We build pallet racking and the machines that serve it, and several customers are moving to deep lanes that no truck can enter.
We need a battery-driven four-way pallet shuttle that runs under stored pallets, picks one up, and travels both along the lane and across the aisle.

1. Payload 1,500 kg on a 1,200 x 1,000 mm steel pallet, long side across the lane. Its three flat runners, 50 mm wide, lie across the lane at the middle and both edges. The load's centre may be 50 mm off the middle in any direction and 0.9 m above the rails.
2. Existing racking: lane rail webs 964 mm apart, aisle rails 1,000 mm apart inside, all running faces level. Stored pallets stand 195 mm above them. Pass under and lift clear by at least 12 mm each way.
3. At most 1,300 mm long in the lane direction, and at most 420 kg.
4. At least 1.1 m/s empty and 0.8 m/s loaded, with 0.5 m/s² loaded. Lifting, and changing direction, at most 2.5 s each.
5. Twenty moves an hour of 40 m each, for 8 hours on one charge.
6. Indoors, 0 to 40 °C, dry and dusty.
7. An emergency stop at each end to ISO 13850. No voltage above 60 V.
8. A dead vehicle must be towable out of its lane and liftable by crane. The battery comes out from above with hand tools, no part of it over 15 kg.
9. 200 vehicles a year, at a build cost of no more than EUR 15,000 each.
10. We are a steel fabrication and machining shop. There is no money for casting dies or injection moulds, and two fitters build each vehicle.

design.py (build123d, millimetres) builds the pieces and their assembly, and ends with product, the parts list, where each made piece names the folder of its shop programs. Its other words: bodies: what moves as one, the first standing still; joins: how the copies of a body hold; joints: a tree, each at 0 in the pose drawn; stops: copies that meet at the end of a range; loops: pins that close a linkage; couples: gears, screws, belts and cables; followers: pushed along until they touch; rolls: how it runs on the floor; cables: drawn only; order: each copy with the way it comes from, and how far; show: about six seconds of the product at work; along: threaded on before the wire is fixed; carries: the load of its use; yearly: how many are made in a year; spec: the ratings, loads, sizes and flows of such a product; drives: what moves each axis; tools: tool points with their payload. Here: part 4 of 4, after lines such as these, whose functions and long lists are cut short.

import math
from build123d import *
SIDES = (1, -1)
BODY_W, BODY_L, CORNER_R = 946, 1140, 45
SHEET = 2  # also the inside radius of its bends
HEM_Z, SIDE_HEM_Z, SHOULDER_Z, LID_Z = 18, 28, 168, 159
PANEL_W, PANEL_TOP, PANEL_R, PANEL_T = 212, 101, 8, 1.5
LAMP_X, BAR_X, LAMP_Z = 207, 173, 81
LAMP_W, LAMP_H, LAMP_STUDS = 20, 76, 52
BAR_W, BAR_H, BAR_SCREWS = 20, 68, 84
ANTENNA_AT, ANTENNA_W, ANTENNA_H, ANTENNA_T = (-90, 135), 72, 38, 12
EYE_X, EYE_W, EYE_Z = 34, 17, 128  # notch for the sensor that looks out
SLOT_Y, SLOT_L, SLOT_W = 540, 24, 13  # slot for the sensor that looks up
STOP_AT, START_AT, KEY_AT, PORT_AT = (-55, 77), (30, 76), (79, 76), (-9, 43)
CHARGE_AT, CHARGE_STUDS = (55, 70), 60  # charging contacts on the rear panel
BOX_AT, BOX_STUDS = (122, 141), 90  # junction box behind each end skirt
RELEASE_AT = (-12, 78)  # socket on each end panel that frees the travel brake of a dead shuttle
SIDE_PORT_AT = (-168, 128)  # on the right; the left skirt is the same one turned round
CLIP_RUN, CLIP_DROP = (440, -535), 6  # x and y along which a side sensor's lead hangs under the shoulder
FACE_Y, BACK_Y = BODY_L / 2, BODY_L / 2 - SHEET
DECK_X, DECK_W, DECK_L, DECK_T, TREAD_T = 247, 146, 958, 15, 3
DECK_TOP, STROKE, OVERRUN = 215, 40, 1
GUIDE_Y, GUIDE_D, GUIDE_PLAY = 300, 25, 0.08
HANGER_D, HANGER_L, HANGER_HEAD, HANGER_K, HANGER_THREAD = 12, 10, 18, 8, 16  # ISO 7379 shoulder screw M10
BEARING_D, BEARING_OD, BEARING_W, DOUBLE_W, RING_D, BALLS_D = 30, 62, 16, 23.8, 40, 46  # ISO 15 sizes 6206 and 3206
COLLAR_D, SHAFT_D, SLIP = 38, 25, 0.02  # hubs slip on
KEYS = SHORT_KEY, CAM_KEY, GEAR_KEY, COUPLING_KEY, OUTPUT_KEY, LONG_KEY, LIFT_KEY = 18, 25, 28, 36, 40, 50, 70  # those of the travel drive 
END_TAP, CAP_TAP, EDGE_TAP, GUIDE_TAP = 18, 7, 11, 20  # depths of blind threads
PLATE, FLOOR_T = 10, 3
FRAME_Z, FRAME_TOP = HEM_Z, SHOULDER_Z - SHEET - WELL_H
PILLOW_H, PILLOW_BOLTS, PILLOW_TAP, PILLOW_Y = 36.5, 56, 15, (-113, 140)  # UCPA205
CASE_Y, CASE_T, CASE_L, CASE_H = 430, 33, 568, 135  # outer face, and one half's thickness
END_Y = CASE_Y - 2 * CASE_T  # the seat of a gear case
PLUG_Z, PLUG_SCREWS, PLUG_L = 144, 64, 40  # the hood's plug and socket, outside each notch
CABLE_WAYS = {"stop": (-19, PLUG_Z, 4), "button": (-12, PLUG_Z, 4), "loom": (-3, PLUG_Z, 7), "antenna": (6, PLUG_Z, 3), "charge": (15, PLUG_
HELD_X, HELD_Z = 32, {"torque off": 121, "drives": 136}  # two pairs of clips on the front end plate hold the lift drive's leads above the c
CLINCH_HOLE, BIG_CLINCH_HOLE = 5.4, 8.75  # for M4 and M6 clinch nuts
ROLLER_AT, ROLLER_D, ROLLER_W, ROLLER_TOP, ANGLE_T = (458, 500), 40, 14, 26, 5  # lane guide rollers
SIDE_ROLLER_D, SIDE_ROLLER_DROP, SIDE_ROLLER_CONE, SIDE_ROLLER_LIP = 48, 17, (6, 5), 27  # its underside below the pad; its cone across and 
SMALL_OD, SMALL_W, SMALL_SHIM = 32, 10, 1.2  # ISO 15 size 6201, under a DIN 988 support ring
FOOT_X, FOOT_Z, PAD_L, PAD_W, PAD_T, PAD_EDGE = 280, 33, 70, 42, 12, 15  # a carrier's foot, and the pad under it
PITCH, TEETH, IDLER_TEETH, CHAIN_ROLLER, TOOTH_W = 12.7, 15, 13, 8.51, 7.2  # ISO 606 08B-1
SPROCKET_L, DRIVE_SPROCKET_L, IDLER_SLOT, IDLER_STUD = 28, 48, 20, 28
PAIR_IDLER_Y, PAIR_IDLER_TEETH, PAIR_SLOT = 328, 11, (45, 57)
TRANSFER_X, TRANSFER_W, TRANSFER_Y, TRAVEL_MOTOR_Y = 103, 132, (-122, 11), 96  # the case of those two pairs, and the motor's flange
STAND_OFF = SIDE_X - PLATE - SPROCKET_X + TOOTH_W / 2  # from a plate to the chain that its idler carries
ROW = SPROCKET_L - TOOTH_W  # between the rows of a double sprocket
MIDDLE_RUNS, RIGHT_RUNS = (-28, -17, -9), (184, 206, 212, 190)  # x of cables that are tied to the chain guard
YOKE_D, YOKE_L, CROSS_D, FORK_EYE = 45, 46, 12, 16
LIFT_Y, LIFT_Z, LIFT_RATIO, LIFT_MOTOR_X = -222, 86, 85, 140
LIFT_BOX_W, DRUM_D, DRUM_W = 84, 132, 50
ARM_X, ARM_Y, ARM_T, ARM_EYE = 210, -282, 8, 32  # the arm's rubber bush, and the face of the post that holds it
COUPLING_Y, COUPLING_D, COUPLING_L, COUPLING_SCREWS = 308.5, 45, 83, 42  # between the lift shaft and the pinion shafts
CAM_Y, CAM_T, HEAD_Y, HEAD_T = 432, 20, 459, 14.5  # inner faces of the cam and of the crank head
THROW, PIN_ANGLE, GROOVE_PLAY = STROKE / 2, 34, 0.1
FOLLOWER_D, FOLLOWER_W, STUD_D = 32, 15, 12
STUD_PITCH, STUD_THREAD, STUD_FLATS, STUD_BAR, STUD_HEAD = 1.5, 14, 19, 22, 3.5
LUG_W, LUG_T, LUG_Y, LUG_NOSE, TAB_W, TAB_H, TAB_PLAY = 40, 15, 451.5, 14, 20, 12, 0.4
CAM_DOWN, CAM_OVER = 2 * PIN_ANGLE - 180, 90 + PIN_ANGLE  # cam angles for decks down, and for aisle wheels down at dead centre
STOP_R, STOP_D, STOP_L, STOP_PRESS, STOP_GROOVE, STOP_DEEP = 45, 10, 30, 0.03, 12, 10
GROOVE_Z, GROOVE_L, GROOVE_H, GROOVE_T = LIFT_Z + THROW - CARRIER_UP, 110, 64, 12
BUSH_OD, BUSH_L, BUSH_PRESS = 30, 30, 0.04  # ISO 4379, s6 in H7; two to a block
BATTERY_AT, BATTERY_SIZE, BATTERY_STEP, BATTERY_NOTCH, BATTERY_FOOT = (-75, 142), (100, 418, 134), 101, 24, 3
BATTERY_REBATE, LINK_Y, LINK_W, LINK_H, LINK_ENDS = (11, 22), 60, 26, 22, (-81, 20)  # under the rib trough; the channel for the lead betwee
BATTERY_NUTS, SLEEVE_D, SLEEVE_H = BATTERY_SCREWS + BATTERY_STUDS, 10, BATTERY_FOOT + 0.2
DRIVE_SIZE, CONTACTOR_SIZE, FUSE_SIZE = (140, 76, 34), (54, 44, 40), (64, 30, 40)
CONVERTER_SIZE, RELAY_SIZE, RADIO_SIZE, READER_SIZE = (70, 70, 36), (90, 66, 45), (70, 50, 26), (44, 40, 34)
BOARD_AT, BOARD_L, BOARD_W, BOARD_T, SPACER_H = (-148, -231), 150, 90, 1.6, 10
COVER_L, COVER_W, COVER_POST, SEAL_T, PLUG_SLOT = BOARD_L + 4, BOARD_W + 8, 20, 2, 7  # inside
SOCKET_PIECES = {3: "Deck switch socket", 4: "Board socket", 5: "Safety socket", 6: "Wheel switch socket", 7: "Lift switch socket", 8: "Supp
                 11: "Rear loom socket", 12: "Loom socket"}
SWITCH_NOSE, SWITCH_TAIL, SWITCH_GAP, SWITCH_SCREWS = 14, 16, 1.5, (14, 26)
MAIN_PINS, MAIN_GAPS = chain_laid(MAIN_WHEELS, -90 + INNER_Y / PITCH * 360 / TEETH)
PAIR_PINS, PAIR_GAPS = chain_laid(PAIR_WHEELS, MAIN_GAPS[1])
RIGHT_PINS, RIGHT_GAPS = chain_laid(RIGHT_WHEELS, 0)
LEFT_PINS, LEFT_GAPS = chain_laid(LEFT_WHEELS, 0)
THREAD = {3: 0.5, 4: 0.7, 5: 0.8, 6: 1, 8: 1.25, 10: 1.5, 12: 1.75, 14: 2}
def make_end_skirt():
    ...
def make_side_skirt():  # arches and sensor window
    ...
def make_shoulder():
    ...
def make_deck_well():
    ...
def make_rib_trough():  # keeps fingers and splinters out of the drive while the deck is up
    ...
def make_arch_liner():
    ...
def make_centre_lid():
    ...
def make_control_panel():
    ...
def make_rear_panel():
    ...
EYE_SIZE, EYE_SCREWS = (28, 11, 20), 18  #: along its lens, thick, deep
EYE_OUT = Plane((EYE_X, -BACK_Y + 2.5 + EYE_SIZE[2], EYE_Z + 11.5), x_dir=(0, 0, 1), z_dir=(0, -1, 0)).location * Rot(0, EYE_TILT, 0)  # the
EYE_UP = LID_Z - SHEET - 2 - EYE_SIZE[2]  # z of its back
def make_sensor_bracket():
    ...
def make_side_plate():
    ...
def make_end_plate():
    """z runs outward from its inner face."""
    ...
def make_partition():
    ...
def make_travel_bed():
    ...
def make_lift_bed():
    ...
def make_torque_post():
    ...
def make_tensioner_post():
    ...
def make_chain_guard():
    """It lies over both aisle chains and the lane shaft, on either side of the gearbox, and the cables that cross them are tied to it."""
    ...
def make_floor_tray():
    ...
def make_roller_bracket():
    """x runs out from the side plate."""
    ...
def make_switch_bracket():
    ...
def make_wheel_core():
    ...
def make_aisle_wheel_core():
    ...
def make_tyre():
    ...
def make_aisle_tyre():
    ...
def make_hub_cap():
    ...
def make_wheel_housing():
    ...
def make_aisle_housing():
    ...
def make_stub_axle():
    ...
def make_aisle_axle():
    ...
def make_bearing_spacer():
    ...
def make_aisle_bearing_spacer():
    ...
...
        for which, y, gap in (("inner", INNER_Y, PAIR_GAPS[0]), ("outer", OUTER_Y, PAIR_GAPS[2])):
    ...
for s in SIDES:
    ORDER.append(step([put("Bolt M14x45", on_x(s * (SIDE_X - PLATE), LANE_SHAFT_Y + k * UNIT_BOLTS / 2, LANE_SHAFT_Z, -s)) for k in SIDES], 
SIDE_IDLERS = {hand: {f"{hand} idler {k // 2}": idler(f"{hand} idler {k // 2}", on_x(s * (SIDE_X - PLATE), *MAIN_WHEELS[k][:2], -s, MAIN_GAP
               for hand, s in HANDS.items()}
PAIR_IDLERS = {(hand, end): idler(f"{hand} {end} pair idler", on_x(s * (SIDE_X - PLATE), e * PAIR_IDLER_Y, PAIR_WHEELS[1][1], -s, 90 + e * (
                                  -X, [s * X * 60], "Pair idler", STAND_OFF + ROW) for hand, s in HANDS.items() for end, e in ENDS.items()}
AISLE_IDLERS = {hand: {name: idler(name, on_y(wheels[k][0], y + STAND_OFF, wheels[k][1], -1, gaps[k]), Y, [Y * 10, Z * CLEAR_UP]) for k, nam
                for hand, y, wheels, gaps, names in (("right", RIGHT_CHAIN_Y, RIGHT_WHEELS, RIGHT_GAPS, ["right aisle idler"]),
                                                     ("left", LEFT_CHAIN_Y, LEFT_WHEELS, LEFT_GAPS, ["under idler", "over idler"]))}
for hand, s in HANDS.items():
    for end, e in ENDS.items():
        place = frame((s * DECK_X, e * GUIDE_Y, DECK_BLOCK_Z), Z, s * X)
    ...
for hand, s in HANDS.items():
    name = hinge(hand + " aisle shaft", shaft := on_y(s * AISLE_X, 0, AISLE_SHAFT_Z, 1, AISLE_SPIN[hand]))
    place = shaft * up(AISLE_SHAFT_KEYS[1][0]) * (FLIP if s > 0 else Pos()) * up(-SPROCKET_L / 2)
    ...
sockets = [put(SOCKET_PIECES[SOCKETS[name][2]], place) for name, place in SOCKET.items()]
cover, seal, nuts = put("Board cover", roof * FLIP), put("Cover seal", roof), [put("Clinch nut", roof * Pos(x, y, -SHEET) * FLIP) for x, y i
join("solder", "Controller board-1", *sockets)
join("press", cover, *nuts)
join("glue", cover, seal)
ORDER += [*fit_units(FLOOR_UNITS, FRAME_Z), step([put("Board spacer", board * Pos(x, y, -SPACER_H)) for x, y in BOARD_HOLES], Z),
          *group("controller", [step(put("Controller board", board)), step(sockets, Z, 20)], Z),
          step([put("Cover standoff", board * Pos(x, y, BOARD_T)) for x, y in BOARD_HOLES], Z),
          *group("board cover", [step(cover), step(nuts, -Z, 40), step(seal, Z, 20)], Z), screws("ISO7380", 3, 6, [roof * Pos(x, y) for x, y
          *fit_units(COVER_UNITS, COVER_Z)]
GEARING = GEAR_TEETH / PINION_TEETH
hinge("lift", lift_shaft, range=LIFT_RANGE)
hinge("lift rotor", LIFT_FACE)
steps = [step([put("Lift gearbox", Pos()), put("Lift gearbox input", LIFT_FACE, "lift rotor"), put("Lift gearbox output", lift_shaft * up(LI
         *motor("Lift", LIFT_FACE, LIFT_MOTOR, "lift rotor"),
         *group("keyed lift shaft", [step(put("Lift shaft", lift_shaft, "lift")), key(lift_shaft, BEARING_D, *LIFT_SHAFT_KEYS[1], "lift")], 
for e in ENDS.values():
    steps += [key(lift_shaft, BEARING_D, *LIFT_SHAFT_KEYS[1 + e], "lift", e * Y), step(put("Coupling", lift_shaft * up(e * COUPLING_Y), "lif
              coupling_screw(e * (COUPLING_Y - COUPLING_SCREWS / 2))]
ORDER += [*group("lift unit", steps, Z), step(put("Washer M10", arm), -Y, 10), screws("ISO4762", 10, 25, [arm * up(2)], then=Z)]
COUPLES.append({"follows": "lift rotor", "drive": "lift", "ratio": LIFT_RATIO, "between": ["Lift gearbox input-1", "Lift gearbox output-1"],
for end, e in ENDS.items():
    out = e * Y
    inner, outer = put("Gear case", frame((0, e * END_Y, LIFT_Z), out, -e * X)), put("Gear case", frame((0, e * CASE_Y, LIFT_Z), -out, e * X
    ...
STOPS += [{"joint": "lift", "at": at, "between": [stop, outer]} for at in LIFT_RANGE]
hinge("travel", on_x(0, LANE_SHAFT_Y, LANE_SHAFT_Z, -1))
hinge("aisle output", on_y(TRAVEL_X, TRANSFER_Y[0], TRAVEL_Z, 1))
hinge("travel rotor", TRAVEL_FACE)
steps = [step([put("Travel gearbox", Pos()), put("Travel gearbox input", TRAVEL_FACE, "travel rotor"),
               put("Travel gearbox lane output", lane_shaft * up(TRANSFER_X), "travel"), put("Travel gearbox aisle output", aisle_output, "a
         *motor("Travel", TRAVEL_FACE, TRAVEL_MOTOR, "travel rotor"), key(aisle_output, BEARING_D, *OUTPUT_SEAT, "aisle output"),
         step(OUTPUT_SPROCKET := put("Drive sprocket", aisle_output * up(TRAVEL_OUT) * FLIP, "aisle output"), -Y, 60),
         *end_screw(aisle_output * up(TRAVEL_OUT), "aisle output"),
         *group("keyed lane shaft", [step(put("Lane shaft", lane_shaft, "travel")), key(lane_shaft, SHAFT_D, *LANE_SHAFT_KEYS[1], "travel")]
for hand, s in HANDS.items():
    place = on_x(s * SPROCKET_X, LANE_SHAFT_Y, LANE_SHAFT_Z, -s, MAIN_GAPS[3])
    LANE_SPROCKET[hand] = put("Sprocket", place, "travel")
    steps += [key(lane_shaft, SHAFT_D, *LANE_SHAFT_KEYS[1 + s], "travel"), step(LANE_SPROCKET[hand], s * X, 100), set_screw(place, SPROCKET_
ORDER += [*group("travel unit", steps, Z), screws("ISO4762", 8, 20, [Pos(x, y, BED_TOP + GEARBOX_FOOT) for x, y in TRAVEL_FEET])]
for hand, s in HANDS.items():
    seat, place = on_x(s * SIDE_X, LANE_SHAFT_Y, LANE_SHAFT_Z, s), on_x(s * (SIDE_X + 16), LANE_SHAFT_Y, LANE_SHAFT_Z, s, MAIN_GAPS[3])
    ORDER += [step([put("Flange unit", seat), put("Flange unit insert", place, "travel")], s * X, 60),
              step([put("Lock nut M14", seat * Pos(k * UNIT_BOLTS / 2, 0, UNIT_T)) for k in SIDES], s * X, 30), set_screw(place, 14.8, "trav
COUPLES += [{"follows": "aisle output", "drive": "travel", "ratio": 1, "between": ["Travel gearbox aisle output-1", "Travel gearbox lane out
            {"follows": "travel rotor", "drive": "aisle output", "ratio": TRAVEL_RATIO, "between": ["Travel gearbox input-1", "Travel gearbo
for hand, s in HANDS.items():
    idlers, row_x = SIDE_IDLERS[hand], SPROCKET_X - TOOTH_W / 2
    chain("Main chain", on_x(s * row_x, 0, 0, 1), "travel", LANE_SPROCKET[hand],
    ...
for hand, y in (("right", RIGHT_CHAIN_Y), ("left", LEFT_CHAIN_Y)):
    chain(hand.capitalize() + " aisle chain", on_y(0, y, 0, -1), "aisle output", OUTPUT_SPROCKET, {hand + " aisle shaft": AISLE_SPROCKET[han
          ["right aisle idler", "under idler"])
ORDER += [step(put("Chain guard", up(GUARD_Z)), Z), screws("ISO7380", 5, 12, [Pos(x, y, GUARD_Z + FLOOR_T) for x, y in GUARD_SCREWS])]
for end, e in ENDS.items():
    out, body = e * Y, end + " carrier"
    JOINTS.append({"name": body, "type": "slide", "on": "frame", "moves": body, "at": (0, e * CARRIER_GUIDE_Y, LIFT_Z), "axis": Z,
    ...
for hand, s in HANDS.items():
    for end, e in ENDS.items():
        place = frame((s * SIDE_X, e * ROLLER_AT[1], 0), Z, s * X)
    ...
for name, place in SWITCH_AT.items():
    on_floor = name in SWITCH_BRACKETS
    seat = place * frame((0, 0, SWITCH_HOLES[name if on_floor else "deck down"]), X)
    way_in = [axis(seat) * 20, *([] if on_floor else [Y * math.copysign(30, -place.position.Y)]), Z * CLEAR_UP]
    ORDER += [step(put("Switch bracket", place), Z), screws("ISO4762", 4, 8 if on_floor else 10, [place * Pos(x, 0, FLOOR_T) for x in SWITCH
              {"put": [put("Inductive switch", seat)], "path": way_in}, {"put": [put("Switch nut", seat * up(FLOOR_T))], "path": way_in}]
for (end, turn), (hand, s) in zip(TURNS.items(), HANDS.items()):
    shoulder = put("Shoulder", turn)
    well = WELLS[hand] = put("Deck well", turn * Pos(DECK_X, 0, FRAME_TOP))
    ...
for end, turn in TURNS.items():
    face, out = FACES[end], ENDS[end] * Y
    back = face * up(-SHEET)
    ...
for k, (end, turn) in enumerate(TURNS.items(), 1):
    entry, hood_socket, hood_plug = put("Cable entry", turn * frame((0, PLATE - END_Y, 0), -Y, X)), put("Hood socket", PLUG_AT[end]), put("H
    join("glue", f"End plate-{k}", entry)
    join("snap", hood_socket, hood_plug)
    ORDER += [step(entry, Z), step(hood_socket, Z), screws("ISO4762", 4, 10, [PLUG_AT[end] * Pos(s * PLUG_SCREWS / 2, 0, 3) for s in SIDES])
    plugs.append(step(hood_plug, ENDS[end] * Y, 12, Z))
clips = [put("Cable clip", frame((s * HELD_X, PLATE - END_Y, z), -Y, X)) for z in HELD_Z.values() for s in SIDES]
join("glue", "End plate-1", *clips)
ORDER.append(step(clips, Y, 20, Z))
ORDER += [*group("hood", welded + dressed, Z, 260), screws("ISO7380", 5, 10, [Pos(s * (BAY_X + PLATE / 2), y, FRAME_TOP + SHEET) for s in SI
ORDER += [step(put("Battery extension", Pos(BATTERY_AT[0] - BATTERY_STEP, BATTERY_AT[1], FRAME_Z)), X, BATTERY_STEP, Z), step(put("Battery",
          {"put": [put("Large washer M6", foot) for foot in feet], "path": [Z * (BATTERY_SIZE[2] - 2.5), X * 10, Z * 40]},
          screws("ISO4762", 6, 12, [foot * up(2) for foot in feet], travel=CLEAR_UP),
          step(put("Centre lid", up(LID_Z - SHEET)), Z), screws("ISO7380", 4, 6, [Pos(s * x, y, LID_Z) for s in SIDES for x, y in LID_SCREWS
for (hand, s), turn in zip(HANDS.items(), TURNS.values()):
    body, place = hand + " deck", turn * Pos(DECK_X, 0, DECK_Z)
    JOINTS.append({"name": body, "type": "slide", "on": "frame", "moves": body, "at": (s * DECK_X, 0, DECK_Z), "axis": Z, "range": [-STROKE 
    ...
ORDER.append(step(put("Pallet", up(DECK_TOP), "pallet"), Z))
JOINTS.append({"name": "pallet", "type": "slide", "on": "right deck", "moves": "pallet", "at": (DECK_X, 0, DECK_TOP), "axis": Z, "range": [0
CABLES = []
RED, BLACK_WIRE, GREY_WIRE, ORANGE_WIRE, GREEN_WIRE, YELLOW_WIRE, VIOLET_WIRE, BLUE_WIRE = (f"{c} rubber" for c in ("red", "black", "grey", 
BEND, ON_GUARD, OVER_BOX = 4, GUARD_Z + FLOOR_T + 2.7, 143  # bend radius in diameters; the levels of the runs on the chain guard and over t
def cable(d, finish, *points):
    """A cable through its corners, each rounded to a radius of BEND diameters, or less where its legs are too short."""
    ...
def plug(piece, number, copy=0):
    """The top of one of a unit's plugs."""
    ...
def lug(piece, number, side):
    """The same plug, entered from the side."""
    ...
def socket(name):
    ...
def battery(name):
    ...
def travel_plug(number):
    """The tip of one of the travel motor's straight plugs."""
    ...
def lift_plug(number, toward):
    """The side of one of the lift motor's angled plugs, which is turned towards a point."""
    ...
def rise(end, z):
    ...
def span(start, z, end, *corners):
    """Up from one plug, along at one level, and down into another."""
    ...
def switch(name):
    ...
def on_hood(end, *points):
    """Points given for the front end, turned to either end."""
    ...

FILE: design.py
def into(start, end, *corners):
    """Level from a plug that points sideways, and down into one that points up."""
    return [start, *((x, y, start.Z) for x, y in corners), *rise(end, start.Z)[::-1]]


def over_box(y, left):
    """From right to left over the planetary stage, and down to a level above the lift shaft."""
    return [(150, y, OVER_BOX), (58, y, OVER_BOX), (0, y, left)]


def way(end, name, y):
    """A point of a cable's way through the notch, or in line with it."""
    x, z, _ = CABLE_WAYS[name]
    return on_hood(end, (x, -y, z))[0]


# ---- Power
plus, minus, link = plug("Contactor", 0), plug("Servo drive", 1), Vector(*BATTERY_AT, FRAME_Z) + Vector(0, LINK_Y, BATTERY_SIZE[2] - LINK_H / 2)
cable(10, BLACK_WIRE, *(link + Vector(x, y) for x, y in ((LINK_ENDS[0], 0), (-62, 0), (-33, 7), (-4, 0), (LINK_ENDS[1] - 5, 0))))
cable(6.5, RED, *into(battery("plus"), plug("Fuse", 0)))
cable(6.5, RED, *rise(plug("Fuse", 1), 100), (197, 335, 100), (197, 250, 124), (197, 96, 124), *rise(plus, 124)[::-1])
cable(6.5, RED, *span(plug("Contactor", 1), 94, plug("Servo drive", 0)))
cable(6.5, BLACK_WIRE, battery("minus"), *over_box(battery("minus").Y, battery("minus").Z)[::-1], *rise(minus, 110)[::-1])
cable(5, BLACK_WIRE, *span(plug("Servo drive", 3), ON_GUARD, plug("Servo drive", 1, 1), (RIGHT_RUNS[0], 90), (RIGHT_RUNS[0], -190)))
cable(5, RED, *span(plug("Servo drive", 4), ON_GUARD, plug("Servo drive", 3, 1), (RIGHT_RUNS[1], 136), (RIGHT_RUNS[1], -194)))
cable(4, VIOLET_WIRE, *span(plug("Servo drive", 2), ON_GUARD, plug("Servo drive", 5, 1), (RIGHT_RUNS[2], -204)))
cable(15, ORANGE_WIRE, *into(travel_plug(0), plug("Servo drive", 6)))
encoder = plug("Servo drive", 7)
cable(5, GREEN_WIRE, travel_plug(1), (encoder.X, *tuple(travel_plug(1))[1:]), *rise(encoder, 84)[::-1])
for d, finish, number, end in ((12, ORANGE_WIRE, 0, plug("Servo drive", 4, 1)), (5, GREEN_WIRE, 1, plug("Servo drive", 6, 1))):
    cable(d, finish, *into(lift_plug(number, end), end))
cable(5, BLACK_WIRE, *into(battery("auxiliary"), plug("Converter", 1)))

# ---- From the board and the safety relay
def over_guard(name, x, y):
    """From the channel beside the battery onto the chain guard, across it, and down to a socket."""
    return [(x, -56, ON_GUARD), (x, y, ON_GUARD), (socket(name).X, y - 20, ON_GUARD), *rise(socket(name), ON_GUARD)[::-1]]


cable(4, BLACK_WIRE, *rise(plug("Converter", 0), 134), (183, 220, 134), (183, 78, 134), *over_box(48, 132), (-17, 10, 132), *over_guard("supply", -17, -90))
data = battery("data") + Vector(-2.5, 0, 9)  # an angled plug
cable(4, VIOLET_WIRE, *rise(data, ON_GUARD), *over_guard("battery", data.X, -84)[1:])
cable(4, GREY_WIRE, *span(socket("radio"), 116, plug("Radio", 1)))
HELD_Y = PLATE - END_Y + CLIP_DROP
cable(4, VIOLET_WIRE, *span(socket("drives"), HELD_Z["drives"], plug("Servo drive", 2, 1), (-60, HELD_Y), (56, HELD_Y)))
reader = lug("Code reader", 0, -X)
cable(4, GREY_WIRE, *rise(socket("reader"), 82), (-84, -279, 82), (-38, -279, reader.Z), (-38, reader.Y, reader.Z), reader)
cable(4, YELLOW_WIRE, *span(socket("safety"), 92, plug("Safety relay", 1)))
relay, drive = plug("Safety relay", 4), plug("Servo drive", 0, 1)
cable(4, YELLOW_WIRE, *rise(relay, 80), *((x, HELD_Y, HELD_Z["torque off"]) for x in (relay.X, drive.X)), *rise(drive, 80)[::-1])
cable(4, YELLOW_WIRE, *rise(plug("Contactor", 2), OVER_BOX), (150, 19, OVER_BOX), (28, 19, OVER_BOX), (28, -55, ON_GUARD), (28, -104, ON_GUARD), (MIDDLE_RUNS[2], -148, ON_GUARD),
      (MIDDLE_RUNS[2], -172, ON_GUARD), (-42, -200, ON_GUARD), (-42, -275, ON_GUARD), *rise(plug("Safety relay", 5), ON_GUARD)[::-1])
x, y, z = switch("deck up")
cable(3, GREY_WIRE, (x, y, z), (x + 16, y, z), (x + 16, y, 90), *rise(socket("deck up"), 90)[::-1])
cable(3, GREY_WIRE, *span(switch("left down"), 84, socket("left down")))
x, y, z = switch("right down")
cable(3, GREY_WIRE, (x, y, z), (x, y, 80), (x, 34, 80), (206, 34, 126), *over_box(34, 124), (-12, -10, 124), *over_guard("right down", -12, -96))
x, y, z = switch("wheels down")
level = CABLE_WAYS["switch"][1]
cable(3, GREY_WIRE, (x, y, z), (0, y, z), way("front", "switch", -y), way("front", "switch", 341), (socket("wheels down").X, -341, level), *rise(socket("wheels down"), level)[::-1])

# ---- Through the notches, from each hood socket inward and from each hood plug outward
BOX_Y, LEAD_Y, CROSS_Y, BAR_Y = BOX_H - BACK_Y, -539, -521, 8 - BACK_Y
LOOM_LEVEL, charge = ON_GUARD + 1, battery("charge")
INBOARD = {"front": {"loom": (335, [(-3, -305, 126), (-60, -275, 124), *rise(socket("front"), 124)[::-1]]),
                     "stop": (330, rise(plug("Safety relay", 2), PLUG_Z)[::-1]),
                     "button": (318, [(-112, -318, PLUG_Z), *rise(plug("Safety relay", 0), PLUG_Z)[::-1]]),
                     "antenna": (346, [(6, -322, 151), (plug("Radio", 0).X, -322, 151), *rise(plug("Radio", 0), ON_GUARD)[::-1]])},
           "rear": {"loom": (-10, [(3, -50, LOOM_LEVEL), (3, -98, LOOM_LEVEL), (MIDDLE_RUNS[0], -136, LOOM_LEVEL), (MIDDLE_RUNS[0], -168, LOOM_LEVEL), *rise(socket("rear"), LOOM_LEVEL)[::-1]]),
                    "stop": (-10, [(19, -52, ON_GUARD), (19, -100, ON_GUARD), (MIDDLE_RUNS[1], -142, ON_GUARD), (MIDDLE_RUNS[1], -170, ON_GUARD), (-50, -196, ON_GUARD), (-50, -262, ON_GUARD),
                                   *rise(plug("Safety relay", 3), ON_GUARD)[::-1]]),
                    "button": (346, [(12, 320, 151), (60, 280, 151), (150, 190, 148), *rise(plug("Servo drive", 5), 124)[::-1]]),
                    "antenna": (20, [(-6, -14, 150), (-6, -100, 150), (-80, -122, 150), (-80, -176, 153), *rise(plug("Radio", 2), 148)[::-1]]),
                    "charge": (300, [(-15, 274, 136), (5, 244, charge.Z), (5, charge.Y, charge.Z), charge])}}
OUTBOARD = {"loom": (473, [(-3, CROSS_Y, 137), (BOX_AT[0] + 12, CROSS_Y, 137), (BOX_AT[0] + 12, BOX_Y, 137)]),
            "stop": (490, [(STOP_AT[0], LEAD_Y + 12, 134), (STOP_AT[0], LEAD_Y, 112), (STOP_AT[0], LEAD_Y, STOP_AT[1] + 8)]),
            "antenna": (478, [(6, -496, 152), (-40, CROSS_Y, 152), (ANTENNA_AT[0], CROSS_Y, ANTENNA_AT[1]), (ANTENNA_AT[0], 12 - FACE_Y, ANTENNA_AT[1])])}
BUTTON_DROP = [(-12, -495, 125), (-12, CROSS_Y, 125)]
OWN_LEADS = {"front": {"button": (478, [*BUTTON_DROP, (-12, CROSS_Y, START_AT[1]), (START_AT[0] - 12, LEAD_Y + 6, START_AT[1]), (START_AT[0] - 8, LEAD_Y, START_AT[1])])},
             "rear": {"button": (478, [*BUTTON_DROP, (-12, CROSS_Y, RELEASE_AT[1]), (RELEASE_AT[0], 12 - BACK_Y, RELEASE_AT[1])]),
                      "charge": (482, [(15, -504, 124), (30, -526, 116), (CHARGE_AT[0], -526, CHARGE_AT[1]), (CHARGE_AT[0], 10 - BACK_Y, CHARGE_AT[1])])}}
WAY_FINISH = {"loom": GREY_WIRE, "stop": YELLOW_WIRE, "button": BLUE_WIRE, "antenna": BLACK_WIRE, "charge": BLACK_WIRE}
# The front release socket's lead takes the way that the charging cable has at the rear, and shares the rear one's plug on the travel drive
release = lug("Servo drive", 5, X)
cable(4, BLUE_WIRE, way("front", "charge", CASE_Y), way("front", "charge", 330), (68, -296, ON_GUARD), (RIGHT_RUNS[3], -194, ON_GUARD),
      (RIGHT_RUNS[3], release.Y, ON_GUARD), (RIGHT_RUNS[3], release.Y, release.Z), release)
cable(4, BLUE_WIRE, way("front", "charge", CASE_Y + PLUG_L), way("front", "charge", 482), (15, -504, 124), (10, -530, 96),
      (RELEASE_AT[0], -542, RELEASE_AT[1]), (RELEASE_AT[0], 12 - BACK_Y, RELEASE_AT[1]))
for end in ENDS:
    for name, (straight, rest) in INBOARD[end].items():
        cable(CABLE_WAYS[name][2], WAY_FINISH[name], way(end, name, CASE_Y), way(end, name, straight), *rest)
    for name, (straight, rest) in (OUTBOARD | OWN_LEADS[end]).items():
        cable(CABLE_WAYS[name][2], WAY_FINISH[name], way(end, name, CASE_Y + PLUG_L), way(end, name, straight), *on_hood(end, *rest))
    (x, y), level = CLIP_RUN, SHOULDER_Z - SHEET - CLIP_DROP
    cable(3, GREY_WIRE, *on_hood(end, (BODY_W / 2 - 18, *SIDE_PORT_AT), (x, *SIDE_PORT_AT), (x, SIDE_PORT_AT[0], level), (x, y, level), (190, y, level), (150, y, 147), (150, BOX_Y, 147)))
    leads = {90: [(0, -SLOT_Y, 108), (0, -SLOT_Y, EYE_UP)], 96: [(EYE_X, -555, 102), (EYE_OUT * Pos(-EYE_SIZE[0] / 2, 0, 8)).position], 114: [(PORT_AT[0], LEAD_Y, PORT_AT[1]), (PORT_AT[0], 18 - BACK_Y, PORT_AT[1])]}
    if end == "front":
        leads |= {102: [(START_AT[0], LEAD_Y, 96), (START_AT[0], LEAD_Y, START_AT[1] + 8)], 108: [(KEY_AT[0] + 8, LEAD_Y, KEY_AT[1])]}
    for x, rest in leads.items():
        cable(3, GREY_WIRE, *on_hood(end, (x, BOX_Y, 133), (x, LEAD_Y, 133), (x, LEAD_Y, rest[0][2]), *rest))
    for s in SIDES:
        drop = BOX_AT[0] + 18 + s * 6
        cable(3, GREY_WIRE, *on_hood(end, (drop, BAR_Y, BOX_AT[1] - 12), (drop, BAR_Y, 115), (s * (BAR_X - 12), BAR_Y, 115)))
        cable(3, GREY_WIRE, *on_hood(end, (s * BAR_X, 12 - BACK_Y, LAMP_Z), (s * BAR_X, LEAD_Y, LAMP_Z), (s * LAMP_X, LEAD_Y, LAMP_Z), (s * LAMP_X, 6 - FACE_Y, LAMP_Z)))


def copies(piece, shape):
    return [place * shape for place in PLACES[piece]]


if __name__ == "__main__":
    assembly = Compound(children=[
        *copies("Travel bed", make_travel_bed()),  # Travel bed
        *copies("Partition", make_partition()),  # Partition
        *copies("Lift bed", make_lift_bed()),  # Lift bed
        *copies("Tensioner post", make_tensioner_post()),  # Tensioner post
        *copies("Torque post", make_torque_post()),  # Torque post
        *copies("End plate", make_end_plate()),  # End plate
        *copies("Side plate", make_side_plate()),  # Side plate
        *copies("Floor tray", make_floor_tray()),  # Floor tray
        *copies("Clinch nut", make_round(-0.9, (CLINCH_HOLE, 0), (7.9, 2), bore=4)),  # Clinch nut
        *copies("Clinch nut M6", make_round(-0.9, (BIG_CLINCH_HOLE, 0), (11, 4), bore=6)),  # Clinch nut M6
        *copies("Button screw M5x12", make_screw(*SCREWS["Button screw M5x12"])),  # Button screw M5x12
        *copies("Wheel housing", make_wheel_housing()),  # Wheel housing
        *copies("Stub axle", make_stub_axle()),  # Stub axle
        *copies("Bearing spacer", make_bearing_spacer()),  # Bearing spacer
        *copies("Bearing inner ring", make_bearing_ring(BEARING_W, inner=True)),  # Bearing inner ring
        *copies("Bearing outer ring", make_bearing_ring(BEARING_W, inner=False)),  # Bearing outer ring
        *copies("Circlip", make_external_circlip_ring()),  # Circlip
        *copies("Key 8x7x18", make_key(SHORT_KEY)),  # Key 8x7x18
        *copies("Double sprocket", make_sprocket(2)),  # Double sprocket
        *copies("End washer", make_end_washer()),  # End washer
        *copies("Countersunk screw M8x20", make_screw(*SCREWS["Countersunk screw M8x20"])),  # Countersunk screw M8x20
        *copies("Wheel core", make_wheel_core()),  # Wheel core
        *copies("Tyre", make_tyre()),  # Tyre
        *copies("Cap screw M6x16", make_screw(*SCREWS["Cap screw M6x16"])),  # Cap screw M6x16
        *copies("Hub cap", make_hub_cap()),  # Hub cap
        *copies("Countersunk screw M3x8", make_screw(*SCREWS["Countersunk screw M3x8"])),  # Countersunk screw M3x8
        *copies("Sprocket", make_sprocket(1)),  # Sprocket
        *copies("Bolt M14x45", make_bolt(14, 45, 21, 8.8)),  # Bolt M14x45
        *copies("Idler sprocket", make_idler(IDLER_TEETH, 36)),  # Idler sprocket
        *copies("Idler stud", make_idler_stud(STAND_OFF)),  # Idler stud
        *copies("Pair idler sprocket", make_idler(PAIR_IDLER_TEETH, 30)),  # Pair idler sprocket
        *copies("Pair idler stud", make_idler_stud(STAND_OFF + ROW)),  # Pair idler stud
        *copies("Washer M12", make_round(0, (24, 2.5), bore=13)),  # Washer M12
        *copies("Lock nut M12", make_nut(12, 18, 10.8, 14.4)),  # Lock nut M12

        *copies("Guide block", make_guide_block()),  # Guide block
        *copies("Guide bush", make_round(0, (BUSH_OD + BUSH_PRESS, BUSH_L), bore=GUIDE_D, edge=0.5)),  # Guide bush
        *copies("Deck guide", make_deck_guide()),  # Deck guide
        *copies("Cap screw M8x50", make_screw(*SCREWS["Cap screw M8x50"])),  # Cap screw M8x50
        *copies("Aisle shaft", make_aisle_shaft()),  # Aisle shaft
        *copies("Pillow block", make_pillow_block()),  # Pillow block
        *copies("Pillow block insert", make_insert()),  # Pillow block insert
        *copies("Set screw M6x6", make_screw(*SCREWS["Set screw M6x6"])),  # Set screw M6x6
        *copies("Cap screw M10x20", make_screw(*SCREWS["Cap screw M10x20"])),  # Cap screw M10x20
        *copies("Servo drive", make_unit("Servo drive", DRIVE_SIZE)),  # Servo drive
        *copies("Contactor", make_unit("Contactor", CONTACTOR_SIZE)),  # Contactor
        *copies("Fuse", make_unit("Fuse", FUSE_SIZE)),  # Fuse
        *copies("Safety relay", make_unit("Safety relay", RELAY_SIZE)),  # Safety relay
        *copies("Code reader", make_unit("Code reader", READER_SIZE)),  # Code reader
        *copies("Cap screw M4x8", make_screw(*SCREWS["Cap screw M4x8"])),  # Cap screw M4x8
        *copies("Converter", make_unit("Converter", CONVERTER_SIZE)),  # Converter
        *copies("Radio", make_unit("Radio", RADIO_SIZE)),  # Radio
        *copies("Cap screw M4x10", make_screw(*SCREWS["Cap screw M4x10"])),  # Cap screw M4x10
        *copies("Board socket", make_socket(4)),  # Board socket
        *copies("Deck switch socket", make_socket(3)),  # Deck switch socket
        *copies("Safety socket", make_socket(5)),  # Safety socket
        *copies("Wheel switch socket", make_socket(6)),  # Wheel switch socket
        *copies("Lift switch socket", make_socket(7)),  # Lift switch socket
        *copies("Supply socket", make_socket(8)),  # Supply socket
        *copies("Rear loom socket", make_socket(11)),  # Rear loom socket
        *copies("Loom socket", make_socket(12)),  # Loom socket
        *copies("Board spacer", make_standoff(SPACER_H)),  # Board spacer
        *copies("Controller board", make_controller_board()),  # Controller board
        *copies("Cover standoff", make_standoff(COVER_POST)),  # Cover standoff
        *copies("Board cover", make_board_cover()),  # Board cover
        *copies("Cover seal", make_cover_seal()),  # Cover seal
        *copies("Button screw M3x6", make_screw(*SCREWS["Button screw M3x6"])),  # Button screw M3x6
        *copies("Travel gearbox", make_travel_gearbox()),  # Travel gearbox
        *copies("Travel gearbox input", make_gearbox_input(TRAVEL_REACH)),  # Travel gearbox input
        *copies("Travel gearbox lane output", make_hollow_output(SHAFT_D, TRANSFER_W + 4)),  # Travel gearbox lane output
        *copies("Travel gearbox aisle output", make_aisle_output()),  # Travel gearbox aisle output
        *copies("Travel stator", make_stator(TRAVEL_MOTOR)),  # Travel stator
        *copies("Travel rotor", make_rotor(TRAVEL_MOTOR)),  # Travel rotor
        *copies("Cap screw M8x25", make_screw(*SCREWS["Cap screw M8x25"])),  # Cap screw M8x25
        *copies("Key 8x7x40", make_key(OUTPUT_KEY)),  # Key 8x7x40
        *copies("Drive sprocket", make_sprocket(2, BEARING_D, 47, DRIVE_SPROCKET_L)),  # Drive sprocket
        *copies("Lane shaft", make_lane_shaft()),  # Lane shaft
        *copies("Key 8x7x50", make_key(LONG_KEY)),  # Key 8x7x50
        *copies("Cap screw M8x20", make_screw(*SCREWS["Cap screw M8x20"])),  # Cap screw M8x20
        *copies("Flange unit", make_flange_unit()),  # Flange unit
        *copies("Flange unit insert", make_insert()),  # Flange unit insert
        *copies("Lock nut M14", make_nut(14, 21, 12.8, 17)),  # Lock nut M14
        *copies("Main chain", make_chain(MAIN_PINS)),  # Main chain
        *copies("Pair chain", make_chain(PAIR_PINS)),  # Pair chain
        *copies("Right aisle chain", make_chain(RIGHT_PINS)),  # Right aisle chain
        *copies("Left aisle chain", make_chain(LEFT_PINS)),  # Left aisle chain
        *copies("Lift gearbox", make_lift_gearbox()),  # Lift gearbox
        *copies("Lift gearbox input", make_gearbox_input(LIFT_REACH)),  # Lift gearbox input
        *copies("Lift gearbox output", make_hollow_output(BEARING_D, LIFT_BOX_W + 4)),  # Lift gearbox output
        *copies("Lift stator", make_stator(LIFT_MOTOR)),  # Lift stator
        *copies("Lift rotor", make_rotor(LIFT_MOTOR)),  # Lift rotor
        *copies("Cap screw M6x20", make_screw(*SCREWS["Cap screw M6x20"])),  # Cap screw M6x20
        *copies("Lift shaft", make_lift_shaft()),  # Lift shaft
        *copies("Key 8x7x70", make_key(LIFT_KEY)),  # Key 8x7x70
        *copies("Key 8x7x36", make_key(COUPLING_KEY)),  # Key 8x7x36
        *copies("Coupling", make_coupling()),  # Coupling
        *copies("Washer M10", make_round(0, (20, 2), bore=10.5)),  # Washer M10
        *copies("Cap screw M10x25", make_screw(*SCREWS["Cap screw M10x25"])),  # Cap screw M10x25
        *copies("Pinion shaft", make_pinion_shaft()),  # Pinion shaft
        *copies("Chain guard", make_chain_guard()),  # Chain guard
        *copies("Gear case", make_gear_case()),  # Gear case
        *copies("Dowel", make_round(0, (8, 60), edge=0.8)),  # Dowel
        *copies("Pinion", make_pinion()),  # Pinion
        *copies("Key 8x7x28", make_key(GEAR_KEY)),  # Key 8x7x28
        *copies("Key 8x7x25", make_key(CAM_KEY)),  # Key 8x7x25
        *copies("Idler shaft", make_idler_shaft()),  # Idler shaft
        *copies("Gear", make_gear()),  # Gear
        *copies("Eccentric shaft", make_eccentric_shaft()),  # Eccentric shaft
        *copies("Cam", make_cam()),  # Cam
        *copies("Stop pin", make_round(0, (STOP_D, STOP_L), edge=0.8)),  # Stop pin
        *copies("Grease nipple", make_grease_nipple()),  # Grease nipple
        *copies("Track roller", make_round(0.5, (FOLLOWER_D, FOLLOWER_W - 0.5), bore=18.1, edge=0.5)),  # Track roller
        *copies("Track roller inner ring", make_round(0, (25, 0.4), (18, FOLLOWER_W - 0.4), (25, FOLLOWER_W), bore=STUD_D)),  # Track roller inner ring
        *copies("Roller stud", make_roller_stud()),  # Roller stud
        *copies("Cam spacer", make_cam_spacer()),  # Cam spacer
        *copies("Cam shim", make_cam_shim()),  # Cam shim
        *copies("Cap screw M8x75", make_screw(*SCREWS["Cap screw M8x75"])),  # Cap screw M8x75
        *copies("Carrier", make_carrier()),  # Carrier
        *copies("Roller pad", make_roller_pad()),  # Roller pad
        *copies("Aisle roller stud", make_aisle_roller_stud()),  # Aisle roller stud
        *copies("Aisle roller", make_aisle_roller()),  # Aisle roller
        *copies("Roller bearing inner ring", make_bearing_ring(SMALL_W, True, SMALL_BEARING)),  # Roller bearing inner ring
        *copies("Roller bearing outer ring", make_bearing_ring(SMALL_W, False, SMALL_BEARING)),  # Roller bearing outer ring
        *copies("Support ring", make_round(0, (18, SMALL_SHIM), bore=12.1)),  # Support ring
        *copies("Nut M12x1.5", make_nut(12, 18, 10.8)),  # Nut M12x1.5
        *copies("Aisle housing", make_aisle_housing()),  # Aisle housing
        *copies("Aisle axle", make_aisle_axle()),  # Aisle axle
        *copies("Aisle bearing spacer", make_aisle_bearing_spacer()),  # Aisle bearing spacer
        *copies("Aisle wheel core", make_aisle_wheel_core()),  # Aisle wheel core
        *copies("Aisle tyre", make_aisle_tyre()),  # Aisle tyre
        *copies("Double bearing inner ring", make_bearing_ring(DOUBLE_W, inner=True)),  # Double bearing inner ring
        *copies("Double bearing outer ring", make_bearing_ring(DOUBLE_W, inner=False)),  # Double bearing outer ring
        *copies("Guide bracket", make_guide_bracket()),  # Guide bracket
        *copies("Carrier block", make_carrier_block()),  # Carrier block
        *copies("Cap screw M8x30", make_screw(*SCREWS["Cap screw M8x30"])),  # Cap screw M8x30
        *copies("Countersunk screw M8x25", make_screw(*SCREWS["Countersunk screw M8x25"])),  # Countersunk screw M8x25
        *copies("Groove plate", make_groove_plate()),  # Groove plate
        *copies("Cardan hub", make_cardan_hub()),  # Cardan hub
        *copies("Cardan cross", make_cardan_cross()),  # Cardan cross
        *copies("Cardan tube", make_cardan_tube()),  # Cardan tube
        *copies("Cardan bar", make_cardan_bar()),  # Cardan bar
        *copies("Carrier guide", make_carrier_guide()),  # Carrier guide
        *copies("Set screw M5x8", make_screw(*SCREWS["Set screw M5x8"])),  # Set screw M5x8
        *copies("Roller bracket", make_roller_bracket()),  # Roller bracket
        *copies("Guide roller stud", make_round(-2 - ROLLER_W, (18, -1.1 - ROLLER_W), (14, -0.9), (18, 0), (8, 17))),  # Guide roller stud
        *copies("Guide roller", make_round(-1 - ROLLER_W, (ROLLER_D, -1), bore=14.1, edge=1)),  # Guide roller
        *copies("Lock nut M8", make_nut(8, 13, 6.8, 9.2)),  # Lock nut M8
        *copies("Washer M8", make_round(0, (16, 1.6), bore=8.4)),  # Washer M8
        *copies("Cap screw M8x16", make_screw(*SCREWS["Cap screw M8x16"])),  # Cap screw M8x16
        *copies("Switch bracket", make_switch_bracket()),  # Switch bracket
        *copies("Inductive switch", make_round(-SWITCH_NOSE, (8, SWITCH_TAIL))),  # Inductive switch
        *copies("Switch nut", make_nut(8, 13, 4)),  # Switch nut
        *copies("Battery", make_battery(inner=True)),  # Battery
        *copies("Battery extension", make_battery(inner=False)),  # Battery extension
        *copies("Battery sleeve", make_round(0, (SLEEVE_D, SLEEVE_H), bore=6.2)),  # Battery sleeve
        *copies("Large washer M6", make_round(0, (22, 2), bore=6.6)),  # Large washer M6
        *copies("Cap screw M6x12", make_screw(*SCREWS["Cap screw M6x12"])),  # Cap screw M6x12
        *copies("Shoulder", make_shoulder()),  # Shoulder
        *copies("Deck well", make_deck_well()),  # Deck well
        *copies("Side skirt", make_side_skirt()),  # Side skirt
        *copies("Rib trough", make_rib_trough()),  # Rib trough
        *copies("Side range sensor", make_range_sensor(SHEET)),  # Side range sensor
        *copies("Cable clip", make_cable_clip()),  # Cable clip
        *copies("End skirt", make_end_skirt()),  # End skirt
        *copies("Sensor bracket", make_sensor_bracket()),  # Sensor bracket
        *copies("Arch liner", make_arch_liner()),  # Arch liner
        *copies("Weld stud", make_round(0, (5.5, 1), (4, 10))),  # Weld stud
        *copies("Control panel", make_control_panel()),  # Control panel
        *copies("Range sensor", make_range_sensor(PANEL_T)),  # Range sensor
        *copies("Nut M4", make_nut(4, 7, 3.2)),  # Nut M4
        *copies("Stop button", make_button(22, 31, 7, 21)),  # Stop button
        *copies("Stop button head", make_round(-3, (18, 1), (21, 8), edge=1)),  # Stop button head
        *copies("Panel nut M22", make_nut(22, 25, 3)),  # Panel nut M22
        *copies("Start button", make_button(22, 26, 3, 19)),  # Start button
        *copies("Start button head", make_round(-3, (19, 3.5), edge=0.5)),  # Start button head
        *copies("Key switch", make_button(19, 24, 4, 14)),  # Key switch
        *copies("Key switch head", make_key_barrel()),  # Key switch head
        *copies("Panel nut M19", make_nut(19, 22, 3)),  # Panel nut M19
        *copies("Lamp", make_lamp()),  # Lamp
        *copies("Charge bar", make_charge_bar()),  # Charge bar
        *copies("Painted screw", make_screw(*SCREWS["Painted screw"])),  # Painted screw
        *copies("Antenna", make_antenna()),  # Antenna
        *copies("Antenna nut", make_nut(12, 18, 6)),  # Antenna nut
        *copies("Photoelectric sensor", make_eye()),  # Photoelectric sensor
        *copies("Cap screw M3x10", make_screw(*SCREWS["Cap screw M3x10"])),  # Cap screw M3x10
        *copies("Junction box", make_junction_box()),  # Junction box
        *copies("Rear panel", make_rear_panel()),  # Rear panel
        *copies("Charging contacts", make_charge_contacts()),  # Charging contacts
        *copies("Release socket", make_round(-12, (16, 0), (19, 2), (15, 8))),  # Release socket
        *copies("Panel nut M16", make_nut(16, 19, 3)),  # Panel nut M16
        *copies("Cable entry", make_cable_entry()),  # Cable entry
        *copies("Hood socket", make_hood_socket()),  # Hood socket
        *copies("Hood plug", make_hood_plug()),  # Hood plug
        *copies("Button screw M5x10", make_screw(*SCREWS["Button screw M5x10"])),  # Button screw M5x10
        *copies("Centre lid", make_centre_lid()),  # Centre lid
        *copies("Lid screw", make_screw(*SCREWS["Lid screw"])),  # Lid screw
        *copies("Deck plate", make_deck_plate()),  # Deck plate
        *copies("Deck rib", make_deck_rib()),  # Deck rib
        *copies("Roller lug", make_roller_lug()),  # Roller lug
        *copies("Shoulder screw", make_shoulder_screw()),  # Shoulder screw
        *copies("Tread plate", make_tread_plate()),  # Tread plate
        *copies("Pallet", make_pallet()),  # Pallet
    ])


ORANGE, FRAME_PAINT, ZINC = "#ff9300 paint", "dark grey paint", "zinc steel"
S235, S355, DC01, C45, CASE_STEEL, ALUMINIUM = "mild steel S235", "structural steel S355", "steel DC01", "steel C45", "case-hardening steel 16MnCr5", "aluminium 6061-T6"
MADE = [(DC01, ORANGE, ["End skirt", "Side skirt", "Shoulder", "Deck well", "Rib trough", "Arch liner", "Sensor bracket", "Centre lid"]),
        ("stainless steel 304", "stainless steel", ["Control panel", "Rear panel"]),
        (S355, FRAME_PAINT, ["Side plate", "End plate", "Partition", "Travel bed", "Lift bed", "Tensioner post", "Torque post", "Carrier", "Roller pad"]),
        (S355, ORANGE, ["Deck plate", "Deck rib", "Roller lug"]),
        (S235, ZINC, ["Floor tray", "Chain guard", "Roller bracket", "Switch bracket"]),
        (S355, ZINC, ["Guide bracket"]),
        (C45, ZINC, ["Wheel core", "Aisle wheel core", "Wheel housing", "Aisle housing", "End washer"]),
        (C45, "bright steel", ["Stub axle", "Aisle axle", "Lane shaft", "Aisle shaft", "Lift shaft", "Pinion shaft", "Idler shaft", "Cam spacer", "Cam shim",
                               "Bearing spacer", "Aisle bearing spacer"]),
        (C45, "chrome", ["Carrier guide", "Deck guide"]),
        ("alloy steel 42CrMo4", "bright steel", ["Eccentric shaft", "Roller stud", "Aisle roller stud", "Aisle roller"]),  # bar bought quenched and tempered
        (CASE_STEEL, "grey steel", ["Gear", "Pinion", "Cam", "Groove plate"]),
        (ALUMINIUM, "aluminium", ["Gear case", "Guide block", "Carrier block", "Hub cap"]),
        ("aluminium 5052-H32", "aluminium", ["Tread plate", "Board cover"]),
        ("rubber NBR", "black rubber", ["Cover seal"]),
        ("TPU", "#94693a plastic", ["Tyre", "Aisle tyre"]),
        ("FR4", "green", ["Controller board"])]


def thread(male, size, start, end, pitch=None):
    return {"male": male, "d": size, "pitch": pitch or THREAD[size], "from": start, "to": end}


def bought(name, finish, grams, *threads, material="steel"):
    return {"bought": name, "material": material, "finish": finish, "grams": grams, **({"threads": list(threads)} if threads else {})}


def motor_threads(face, sizes):
    return [thread(False, sizes[4], *((face * Pos(x, y, z)).position for z in (0, -18))) for x, y in motor_bolts(sizes)]


def set_thread(outside, z):
    return thread(False, 6, (outside, 0, z), (SHAFT_D / 2, 0, z))


BEARING = "sealed ball bearing 6206-2RS C3, 30 x 62 x 16"
DOUBLE_BEARING = "sealed double-row angular contact ball bearing 3206-2RS C3, 30 x 62 x 23.8"
TRAVEL_BOX = "shuttle gearbox 16:1 with a planetary input stage, a through shaft 30 and a hollow output 25 across it, 100 N m, 200 N m peak"
LIFT_BOX = "shaft-mounted planetary and bevel gearbox 85:1 with torque arm, hollow output 30, 300 N m, 600 N m peak"
BATTERY = "lithium iron phosphate battery module 48 V 20 Ah, with protection board and thermistor"
ROLLER_BEARING = "sealed ball bearing 6201-2RS, 12 x 32 x 10"
TRAVEL_SERVO = "servo motor 48 V 1500 W, 110 frame, 4.8 N m, with brake and absolute encoder"
LIFT_SERVO = "servo motor 48 V 750 W, 80 frame, 2.4 N m, with brake and absolute encoder"
CARDAN = "telescopic double universal joint DIN 808, bore 25 with keyway"
IDLER = "idler sprocket 08B-1, 13 teeth, with sealed bearing on a stud M12"
PAIR_IDLER = "idler sprocket 08B-1, 11 teeth, with sealed bearing on a long stud M12"
TRACK_ROLLER = "sealed needle track roller bearing NATV12-PP, 12 x 32 x 15"
GUIDE_ROLLER = "polyurethane track roller 40 x 14 on a stud M8"
PILLOW, FLANGE_UNIT = "tapped-base pillow block bearing UCPA205, shaft 25", "two-bolt flange bearing UCFL205, shaft 25"
STOP, START, KEY_SWITCH = "emergency stop button 22 mm, 2 NC contacts, 24 V", "lit push button 22 mm, green, 24 V", "key switch 19 mm, 24 V"
BLACK, GREY = "black plastic", "grey plastic"
BOUGHT = {
    "Bearing inner ring": bought(BEARING, "steel", 70), "Bearing outer ring": bought(BEARING, "steel", 130),
    "Double bearing inner ring": bought(DOUBLE_BEARING, "steel", 100), "Double bearing outer ring": bought(DOUBLE_BEARING, "steel", 190),
    "Circlip": {**bought("shaft circlip DIN 471 30 x 1.5, groove 28.6 x 1.6", "blackened spring steel", 3.2, material="spring steel"), "flexible": True},
    **{f"Key 8x7x{n}": bought(f"parallel key DIN6885 A 8 x 7 x {n}, steel C45", "bright steel", 0.4 * n, material=C45) for n in KEYS},
    "Sprocket": bought("sprocket ISO 606 08B-1, 15 hardened teeth, 28 long, bore 25 with keyway and one set screw", "steel", 303, set_thread(22.5, SPROCKET_L / 2), material=C45),
    "Double sprocket": bought("double sprocket for two chains 08B-1, 15 teeth, bore 25, keyway 8", "steel", 360, material=C45),
    "Drive sprocket": bought("double sprocket for two chains 08B-1, 15 teeth, hub 48 long, bore 30, keyway 8", "steel", 490, material=C45),
    "Coupling": bought("rigid set-screw coupling 45 x 83, bore 30 with keyway", "blackened steel", 550,
                       *(thread(False, 6, *((0, -d / 2, s * COUPLING_SCREWS / 2) for d in (COUPLING_D, BEARING_D))) for s in SIDES), material=C45),
    **{piece: bought(f"roller chain ISO 606 08B-1, {len(pins)} links with connecting link", "grey steel", round(8.9 * len(pins)))
       for piece, pins in (("Main chain", MAIN_PINS), ("Pair chain", PAIR_PINS), ("Right aisle chain", RIGHT_PINS), ("Left aisle chain", LEFT_PINS))},
    "Idler sprocket": bought(IDLER, "steel", 110), "Idler stud": bought(IDLER, ZINC, 85, thread(True, 12, (0, 0, -2), (0, 0, -IDLER_STUD))),
    "Pair idler sprocket": bought(PAIR_IDLER, "steel", 80), "Pair idler stud": bought(PAIR_IDLER, ZINC, 147, thread(True, 12, (0, 0, -2), (0, 0, -IDLER_STUD))),
    "Guide bush": bought("plain bearing bush ISO 4379 C 25 x 30 x 30, bronze with graphite plugs", "bronze", 55, material="phosphor bronze"),
    "Pillow block": bought(PILLOW, "blue paint", 600, *(thread(False, 10, (-PILLOW_H, s * PILLOW_BOLTS / 2, 0), (PILLOW_TAP - PILLOW_H, s * PILLOW_BOLTS / 2, 0)) for s in SIDES), material="cast iron"),
    "Pillow block insert": bought(PILLOW, "steel", 110, set_thread(17, 14.8)),
    "Flange unit": bought(FLANGE_UNIT, "blue paint", 520, material="cast iron"), "Flange unit insert": bought(FLANGE_UNIT, "steel", 110, set_thread(17, 14.8)),
    "Cardan hub": bought(CARDAN, "blackened steel", 310, set_thread(YOKE_D / 2, 12.5 - YOKE_L)), "Cardan cross": bought(CARDAN, "steel", 80),
    "Cardan tube": bought(CARDAN, "blackened steel", 640), "Cardan bar": bought(CARDAN, "steel", 550),
    "Travel gearbox": bought(TRAVEL_BOX, "silver paint", 11500, *motor_threads(TRAVEL_FACE, TRAVEL_MOTOR), material="aluminium"),
    "Travel gearbox input": bought(TRAVEL_BOX, "steel", 200), "Travel gearbox lane output": bought(TRAVEL_BOX, "steel", 700),
    "Travel gearbox aisle output": bought(TRAVEL_BOX, "steel", 1050, thread(False, 8, (0, 0, TRAVEL_OUT - 1), (0, 0, TRAVEL_OUT - 1 - END_TAP))),
    "Lift gearbox": bought(LIFT_BOX, "silver paint", 10500, *motor_threads(LIFT_FACE, LIFT_MOTOR),
                           thread(False, 10, (ARM_X, ARM_Y, LIFT_Z), (ARM_X, ARM_Y + END_TAP, LIFT_Z)), material="aluminium"),
    "Lift gearbox input": bought(LIFT_BOX, "steel", 300), "Lift gearbox output": bought(LIFT_BOX, "steel", 500),
    "Travel stator": bought(TRAVEL_SERVO, "black paint", 5600, material="aluminium"), "Travel rotor": bought(TRAVEL_SERVO, "steel", 1900),
    "Lift stator": bought(LIFT_SERVO, "black paint", 2700, material="aluminium"), "Lift rotor": bought(LIFT_SERVO, "steel", 900),
    "Track roller": bought(TRACK_ROLLER, "steel", 52), "Track roller inner ring": bought(TRACK_ROLLER, "steel", 18),
    "Guide roller": bought(GUIDE_ROLLER, "#4a3520 plastic", 45, material="TPU"), "Guide roller stud": bought(GUIDE_ROLLER, ZINC, 25, thread(True, 8, (0, 0, 1), (0, 0, 17))),
    "Roller bearing inner ring": bought(ROLLER_BEARING, "steel", 15), "Roller bearing outer ring": bought(ROLLER_BEARING, "steel", 22),
    "Support ring": bought("support ring DIN 988 S 12 x 18 x 1.2", "bright steel", 1.3),
    "Stop pin": bought("hardened dowel pin 10 m6 x 30, steel, ISO 8734", "steel", 18.5),
    "Grease nipple": bought("grease nipple M8, DIN 71412 A, straight", ZINC, 4.4, thread(True, 8, (0, 0, 0), (0, 0, -5.5))),
    "Shoulder screw": bought("shoulder screw 12 x 10, M10, ISO 7379, 12.9", "blackened steel", 31, thread(True, 10, (0, 0, -3), (0, 0, -HANGER_THREAD))),
    "Large washer M6": bought("large washer ISO 7094 M6, 6.6 x 22 x 2", ZINC, 5.4), "Battery sleeve": bought("spacer sleeve 6.2 x 10 x 3.2", ZINC, 1.2),
    "Battery": bought(BATTERY + ", charge switch and fused 5 A output", "#24476b paint", 10200), "Battery extension": bought(BATTERY, "#24476b paint", 9800),
    "Servo drive": bought("servo drive 48 V, 40 A, 80 A peak, CANopen, with brake output and safe torque off", "black paint", 650, material="aluminium"),
    "Contactor": bought("DC contactor 48 V 100 A, coil 24 V, with mirror contact", GREY, 350, material="PA6-GF30 V0"),
    "Fuse": bought("time-lag fuse 60 A 80 V in a covered holder", BLACK, 110, material="PA6-GF30 V0"),
    "Safety relay": bought("safety relay 24 V, two channels, monitored manual reset", "yellow plastic", 220, material="PA6-GF30 V0"),
    "Code reader": bought("2D code reader 24 V, CANopen, looking down", "blue paint", 150, material="aluminium"),
    "Converter": bought("DC-DC converter 48 V to 24 V, 120 W, with remote on input", "aluminium", 300, material="aluminium"),
    "Radio": bought("wireless LAN to CAN gateway 2.4 and 5.8 GHz, 24 V 3 W", "dark grey paint", 160, material="aluminium"),
    **{piece: bought(f"JST XH header with plug, {ways} ways", "white plastic", round(0.4 + 0.14 * ways, 1), material="PA6") for ways, piece in SOCKET_PIECES.items()},
    **{piece: bought(f"hexagon standoff M3 x {n}, male-female", "brass", round(0.2 * n, 1), thread(True, 3, (0, 0, 0), (0, 0, -STANDOFF_STUD)),
                     thread(False, 3, (0, 0, n), (0, 0, n - STANDOFF_STUD)), material="brass") for piece, n in (("Board spacer", SPACER_H), ("Cover standoff", COVER_POST))},
    "Inductive switch": bought("inductive proximity switch M8 x 1, 24 V, flush, range 3 mm on all metals", "chrome", 12,
                               thread(True, 8, (0, 0, -SWITCH_NOSE), (0, 0, SWITCH_TAIL), 1)),
    "Range sensor": bought("laser distance sensor 24 V, snap-in, for 1.5 mm panels", "#3a2c26 plastic", 10, material="PC"),
    "Side range sensor": bought("laser distance sensor 24 V, snap-in, for 2 mm panels", "#3a2c26 plastic", 10, material="PC"),
    "Photoelectric sensor": bought("time-of-flight photoelectric sensor 24 V, switching distance set from 0.05 to 3 m", "#2a0808 plastic", 12,
                                   *(thread(False, 3, *((s * EYE_SCREWS / 2, k * EYE_SIZE[1] / 2, 5) for k in SIDES)) for s in SIDES), material="PC"),
    "Stop button": bought(STOP, "stainless steel", 40, thread(True, 22, (0, 0, 0), (0, 0, -14), 1)), "Stop button head": bought(STOP, "#a01424 plastic", 4, material="PC"),
    "Start button": bought(START, "stainless steel", 30, thread(True, 22, (0, 0, 0), (0, 0, -14), 1)), "Start button head": bought(START, "#35f08a plastic", 2, material="PC"),
    "Key switch": bought(KEY_SWITCH, "chrome", 30, thread(True, 19, (0, 0, 0), (0, 0, -14), 1)), "Key switch head": bought(KEY_SWITCH, "stainless steel", 8),
    **{f"Panel nut M{d}": bought(f"panel nut M{d} x 1", "chrome", round(d / 6, 1), thread(False, d, (0, 0, 0), (0, 0, 3), 1)) for d in (16, 19, 22)},
    "Release socket": bought("panel socket GX16, two poles, 5 A, with cap", "chrome", 14, thread(True, 16, (0, 0, 0), (0, 0, -12), 1), material="brass"),
    "Lamp": bought("LED marker lamp 24 V 1 W, green, with two studs M4", "#5cf5b4 plastic", 14, *(thread(True, 4, *((0, s * LAMP_STUDS / 2, z) for z in (0, -9))) for s in SIDES), material="PC"),
    "Charge bar": bought("LED bar indicator 24 V 0.5 W, five steps, red window", "#a82018 plastic", 25,
                         *(thread(False, 3, *((0, s * BAR_SCREWS / 2, -SHEET - z) for z in (0, 8))) for s in SIDES), material="PC"),
    "Antenna": bought("puck antenna 2.4 and 5.8 GHz, stud M12 x 1", "#eee6e6 plastic", 45, thread(True, 12, (0, 0, 0), (0, 0, -12), 1), material="ASA"),
    "Charging contacts": bought("charging contact plate, two poles, 60 V 30 A, with two studs M4", "brass", 90,
                                *(thread(True, 4, *((s * CHARGE_STUDS / 2, 0, z) for z in (0, -9))) for s in SIDES), material="brass"),
    "Junction box": bought("passive sensor junction box, 10 ports, 24 V", BLACK, 60, material="PA6"),
    "Weld stud": bought("weld stud M4 x 10, ISO 13918 PT, steel 4.8, copper plated", "copper plated steel", 0.9, thread(True, 4, (0, 0, 1.5), (0, 0, 10)), material=S235),
    "Hood socket": bought("modular panel socket, 24 contacts, two of 16 A and one coaxial", GREY, 35, material="PA6"),
    "Hood plug": bought("modular latching plug, 24 contacts, two of 16 A and one coaxial", BLACK, 45, material="PA6"),
    "Cable clip": bought("self-adhesive cable clip for leads up to 4 mm", "white plastic", 0.6, material="PA6"),
    "Cable entry": bought("split cable entry grommet 50 x 26, six ways", "black rubber", 13, material="rubber"),
    "Pallet": {**bought("welded steel pallet 1200 x 1000 x 150", "#0a7cc0 paint", 27000), "prop": True},
    "Dowel": {"bought": "ISO2338 8x60"}, "Clinch nut": {"bought": "CLINCH M4"}, "Clinch nut M6": {"bought": "CLINCH M6"}, "Nut M4": {"bought": "ISO4032 M4"}, "Bolt M14x45": {"bought": "ISO4017 M14x45"},
    **{f"Washer M{d}": {"bought": f"ISO7089 M{d}"} for d in (8, 10, 12)}, **{f"Lock nut M{d}": {"bought": f"ISO7040 M{d}"} for d in (8, 12, 14)},
    "Switch nut": {"bought": "ISO4035 M8x1"}, "Antenna nut": {"bought": "ISO4035 M12x1"}, "Nut M12x1.5": {"bought": "ISO4032 M12x1.5"},
    **{piece: {"bought": f"{standard} M{size}x{length}"} for piece, (standard, size, length) in SCREWS.items()},
}

for piece, finish in (("Painted screw", ORANGE), ("Lid screw", ORANGE), ("Countersunk screw M3x8", "stainless steel")):
    BOUGHT[piece]["finish"] = finish
PIECES = {piece: {"folder": piece.lower().replace(" ", "_"), "material": material, "finish": finish} for material, finish, pieces in MADE for piece in pieces}
for piece, male, x, start, end in (("Roller stud", True, 0, 0, -STUD_THREAD), ("Aisle roller stud", True, 0, -PAD_T, -AISLE_STUD[0]),
                                   ("Roller lug", False, 0, 0, LUG_T), ("Eccentric shaft", False, THROW, HEAD_Z + HEAD_T, HEAD_Z)):
    PIECES[piece]["threads"] = [thread(male, STUD_D, (x, 0, start), (x, 0, end), STUD_PITCH)]
PAYLOAD = 1500
RAIL_LEVEL = PIN_ANGLE - math.degrees(math.asin((GROOVE_Z - LIFT_Z - FOOT_Z + PAD_T + SIDE_ROLLER_DROP + 0.2) / THROW))  # the cam angle that brings the aisle guide rollers to z = 0

product = {
    "name": "Four-way pallet shuttle",
    "yearly": 200,
    "pieces": {**PIECES, **BOUGHT},
    "bodies": BODIES, "joins": JOINS, "joints": JOINTS, "loops": LOOPS, "couples": COUPLES, "followers": FOLLOWERS, "stops": STOPS, "cables": CABLES, "order": ORDER,
    "rolls": {"along": Y, "wheels": ROLLING, "driven_by": ROLLING[0][0]},
    # Lift: 2.4 N m x 85 x 0.8 at the lift shaft, 295 N m at the servo's peak, twice that at the cams; with the guides' friction the decks need 260 N m
    # and the wheel change 230 N m, each for about 2 s.
    "drives": [{"joint": "travel", "by": ["Travel stator-1", "Travel rotor-1"], "rated": 65, "peak": 130, "speed": 1125, "brake": True},
               {"joint": "lift", "by": ["Lift stator-1", "Lift rotor-1"], "rated": 163, "peak": 295, "speed": 212, "brake": True}],
    "tools": [{"on": f"Tread plate-{k + 1}", "at": (s * DECK_X, 0, DECK_TOP), "payload_kg": PAYLOAD / 2} for k, s in enumerate(SIDES)],
    "carries": [{"on": ["Tread plate-1", "Tread plate-2"], "newtons": round(PAYLOAD * 9.81)}],
    "show": [{"move": {"lift": CAM_DOWN * GEARING}, "seconds": 1.2}, {"move": {"lift": 0}, "seconds": 1.2}, {"move": {"travel": 540}, "seconds": 1.6},
             {"move": {"lift": RAIL_LEVEL * GEARING}, "seconds": 1}, {"move": {"lift": 0}, "seconds": 1.2}],
    "spec": {"grams": 330000, "volts": 48, "watts": 2250, "run_hours": 8,
             "work": [{"drive": "lift", "by": "motor", "out": "right deck", "travel": 35, "newtons": round(PAYLOAD / 2 * 9.81), "rated": 295000 // 2}]},  # each deck's share of the servo's peak, which a loaded stroke draws on
}
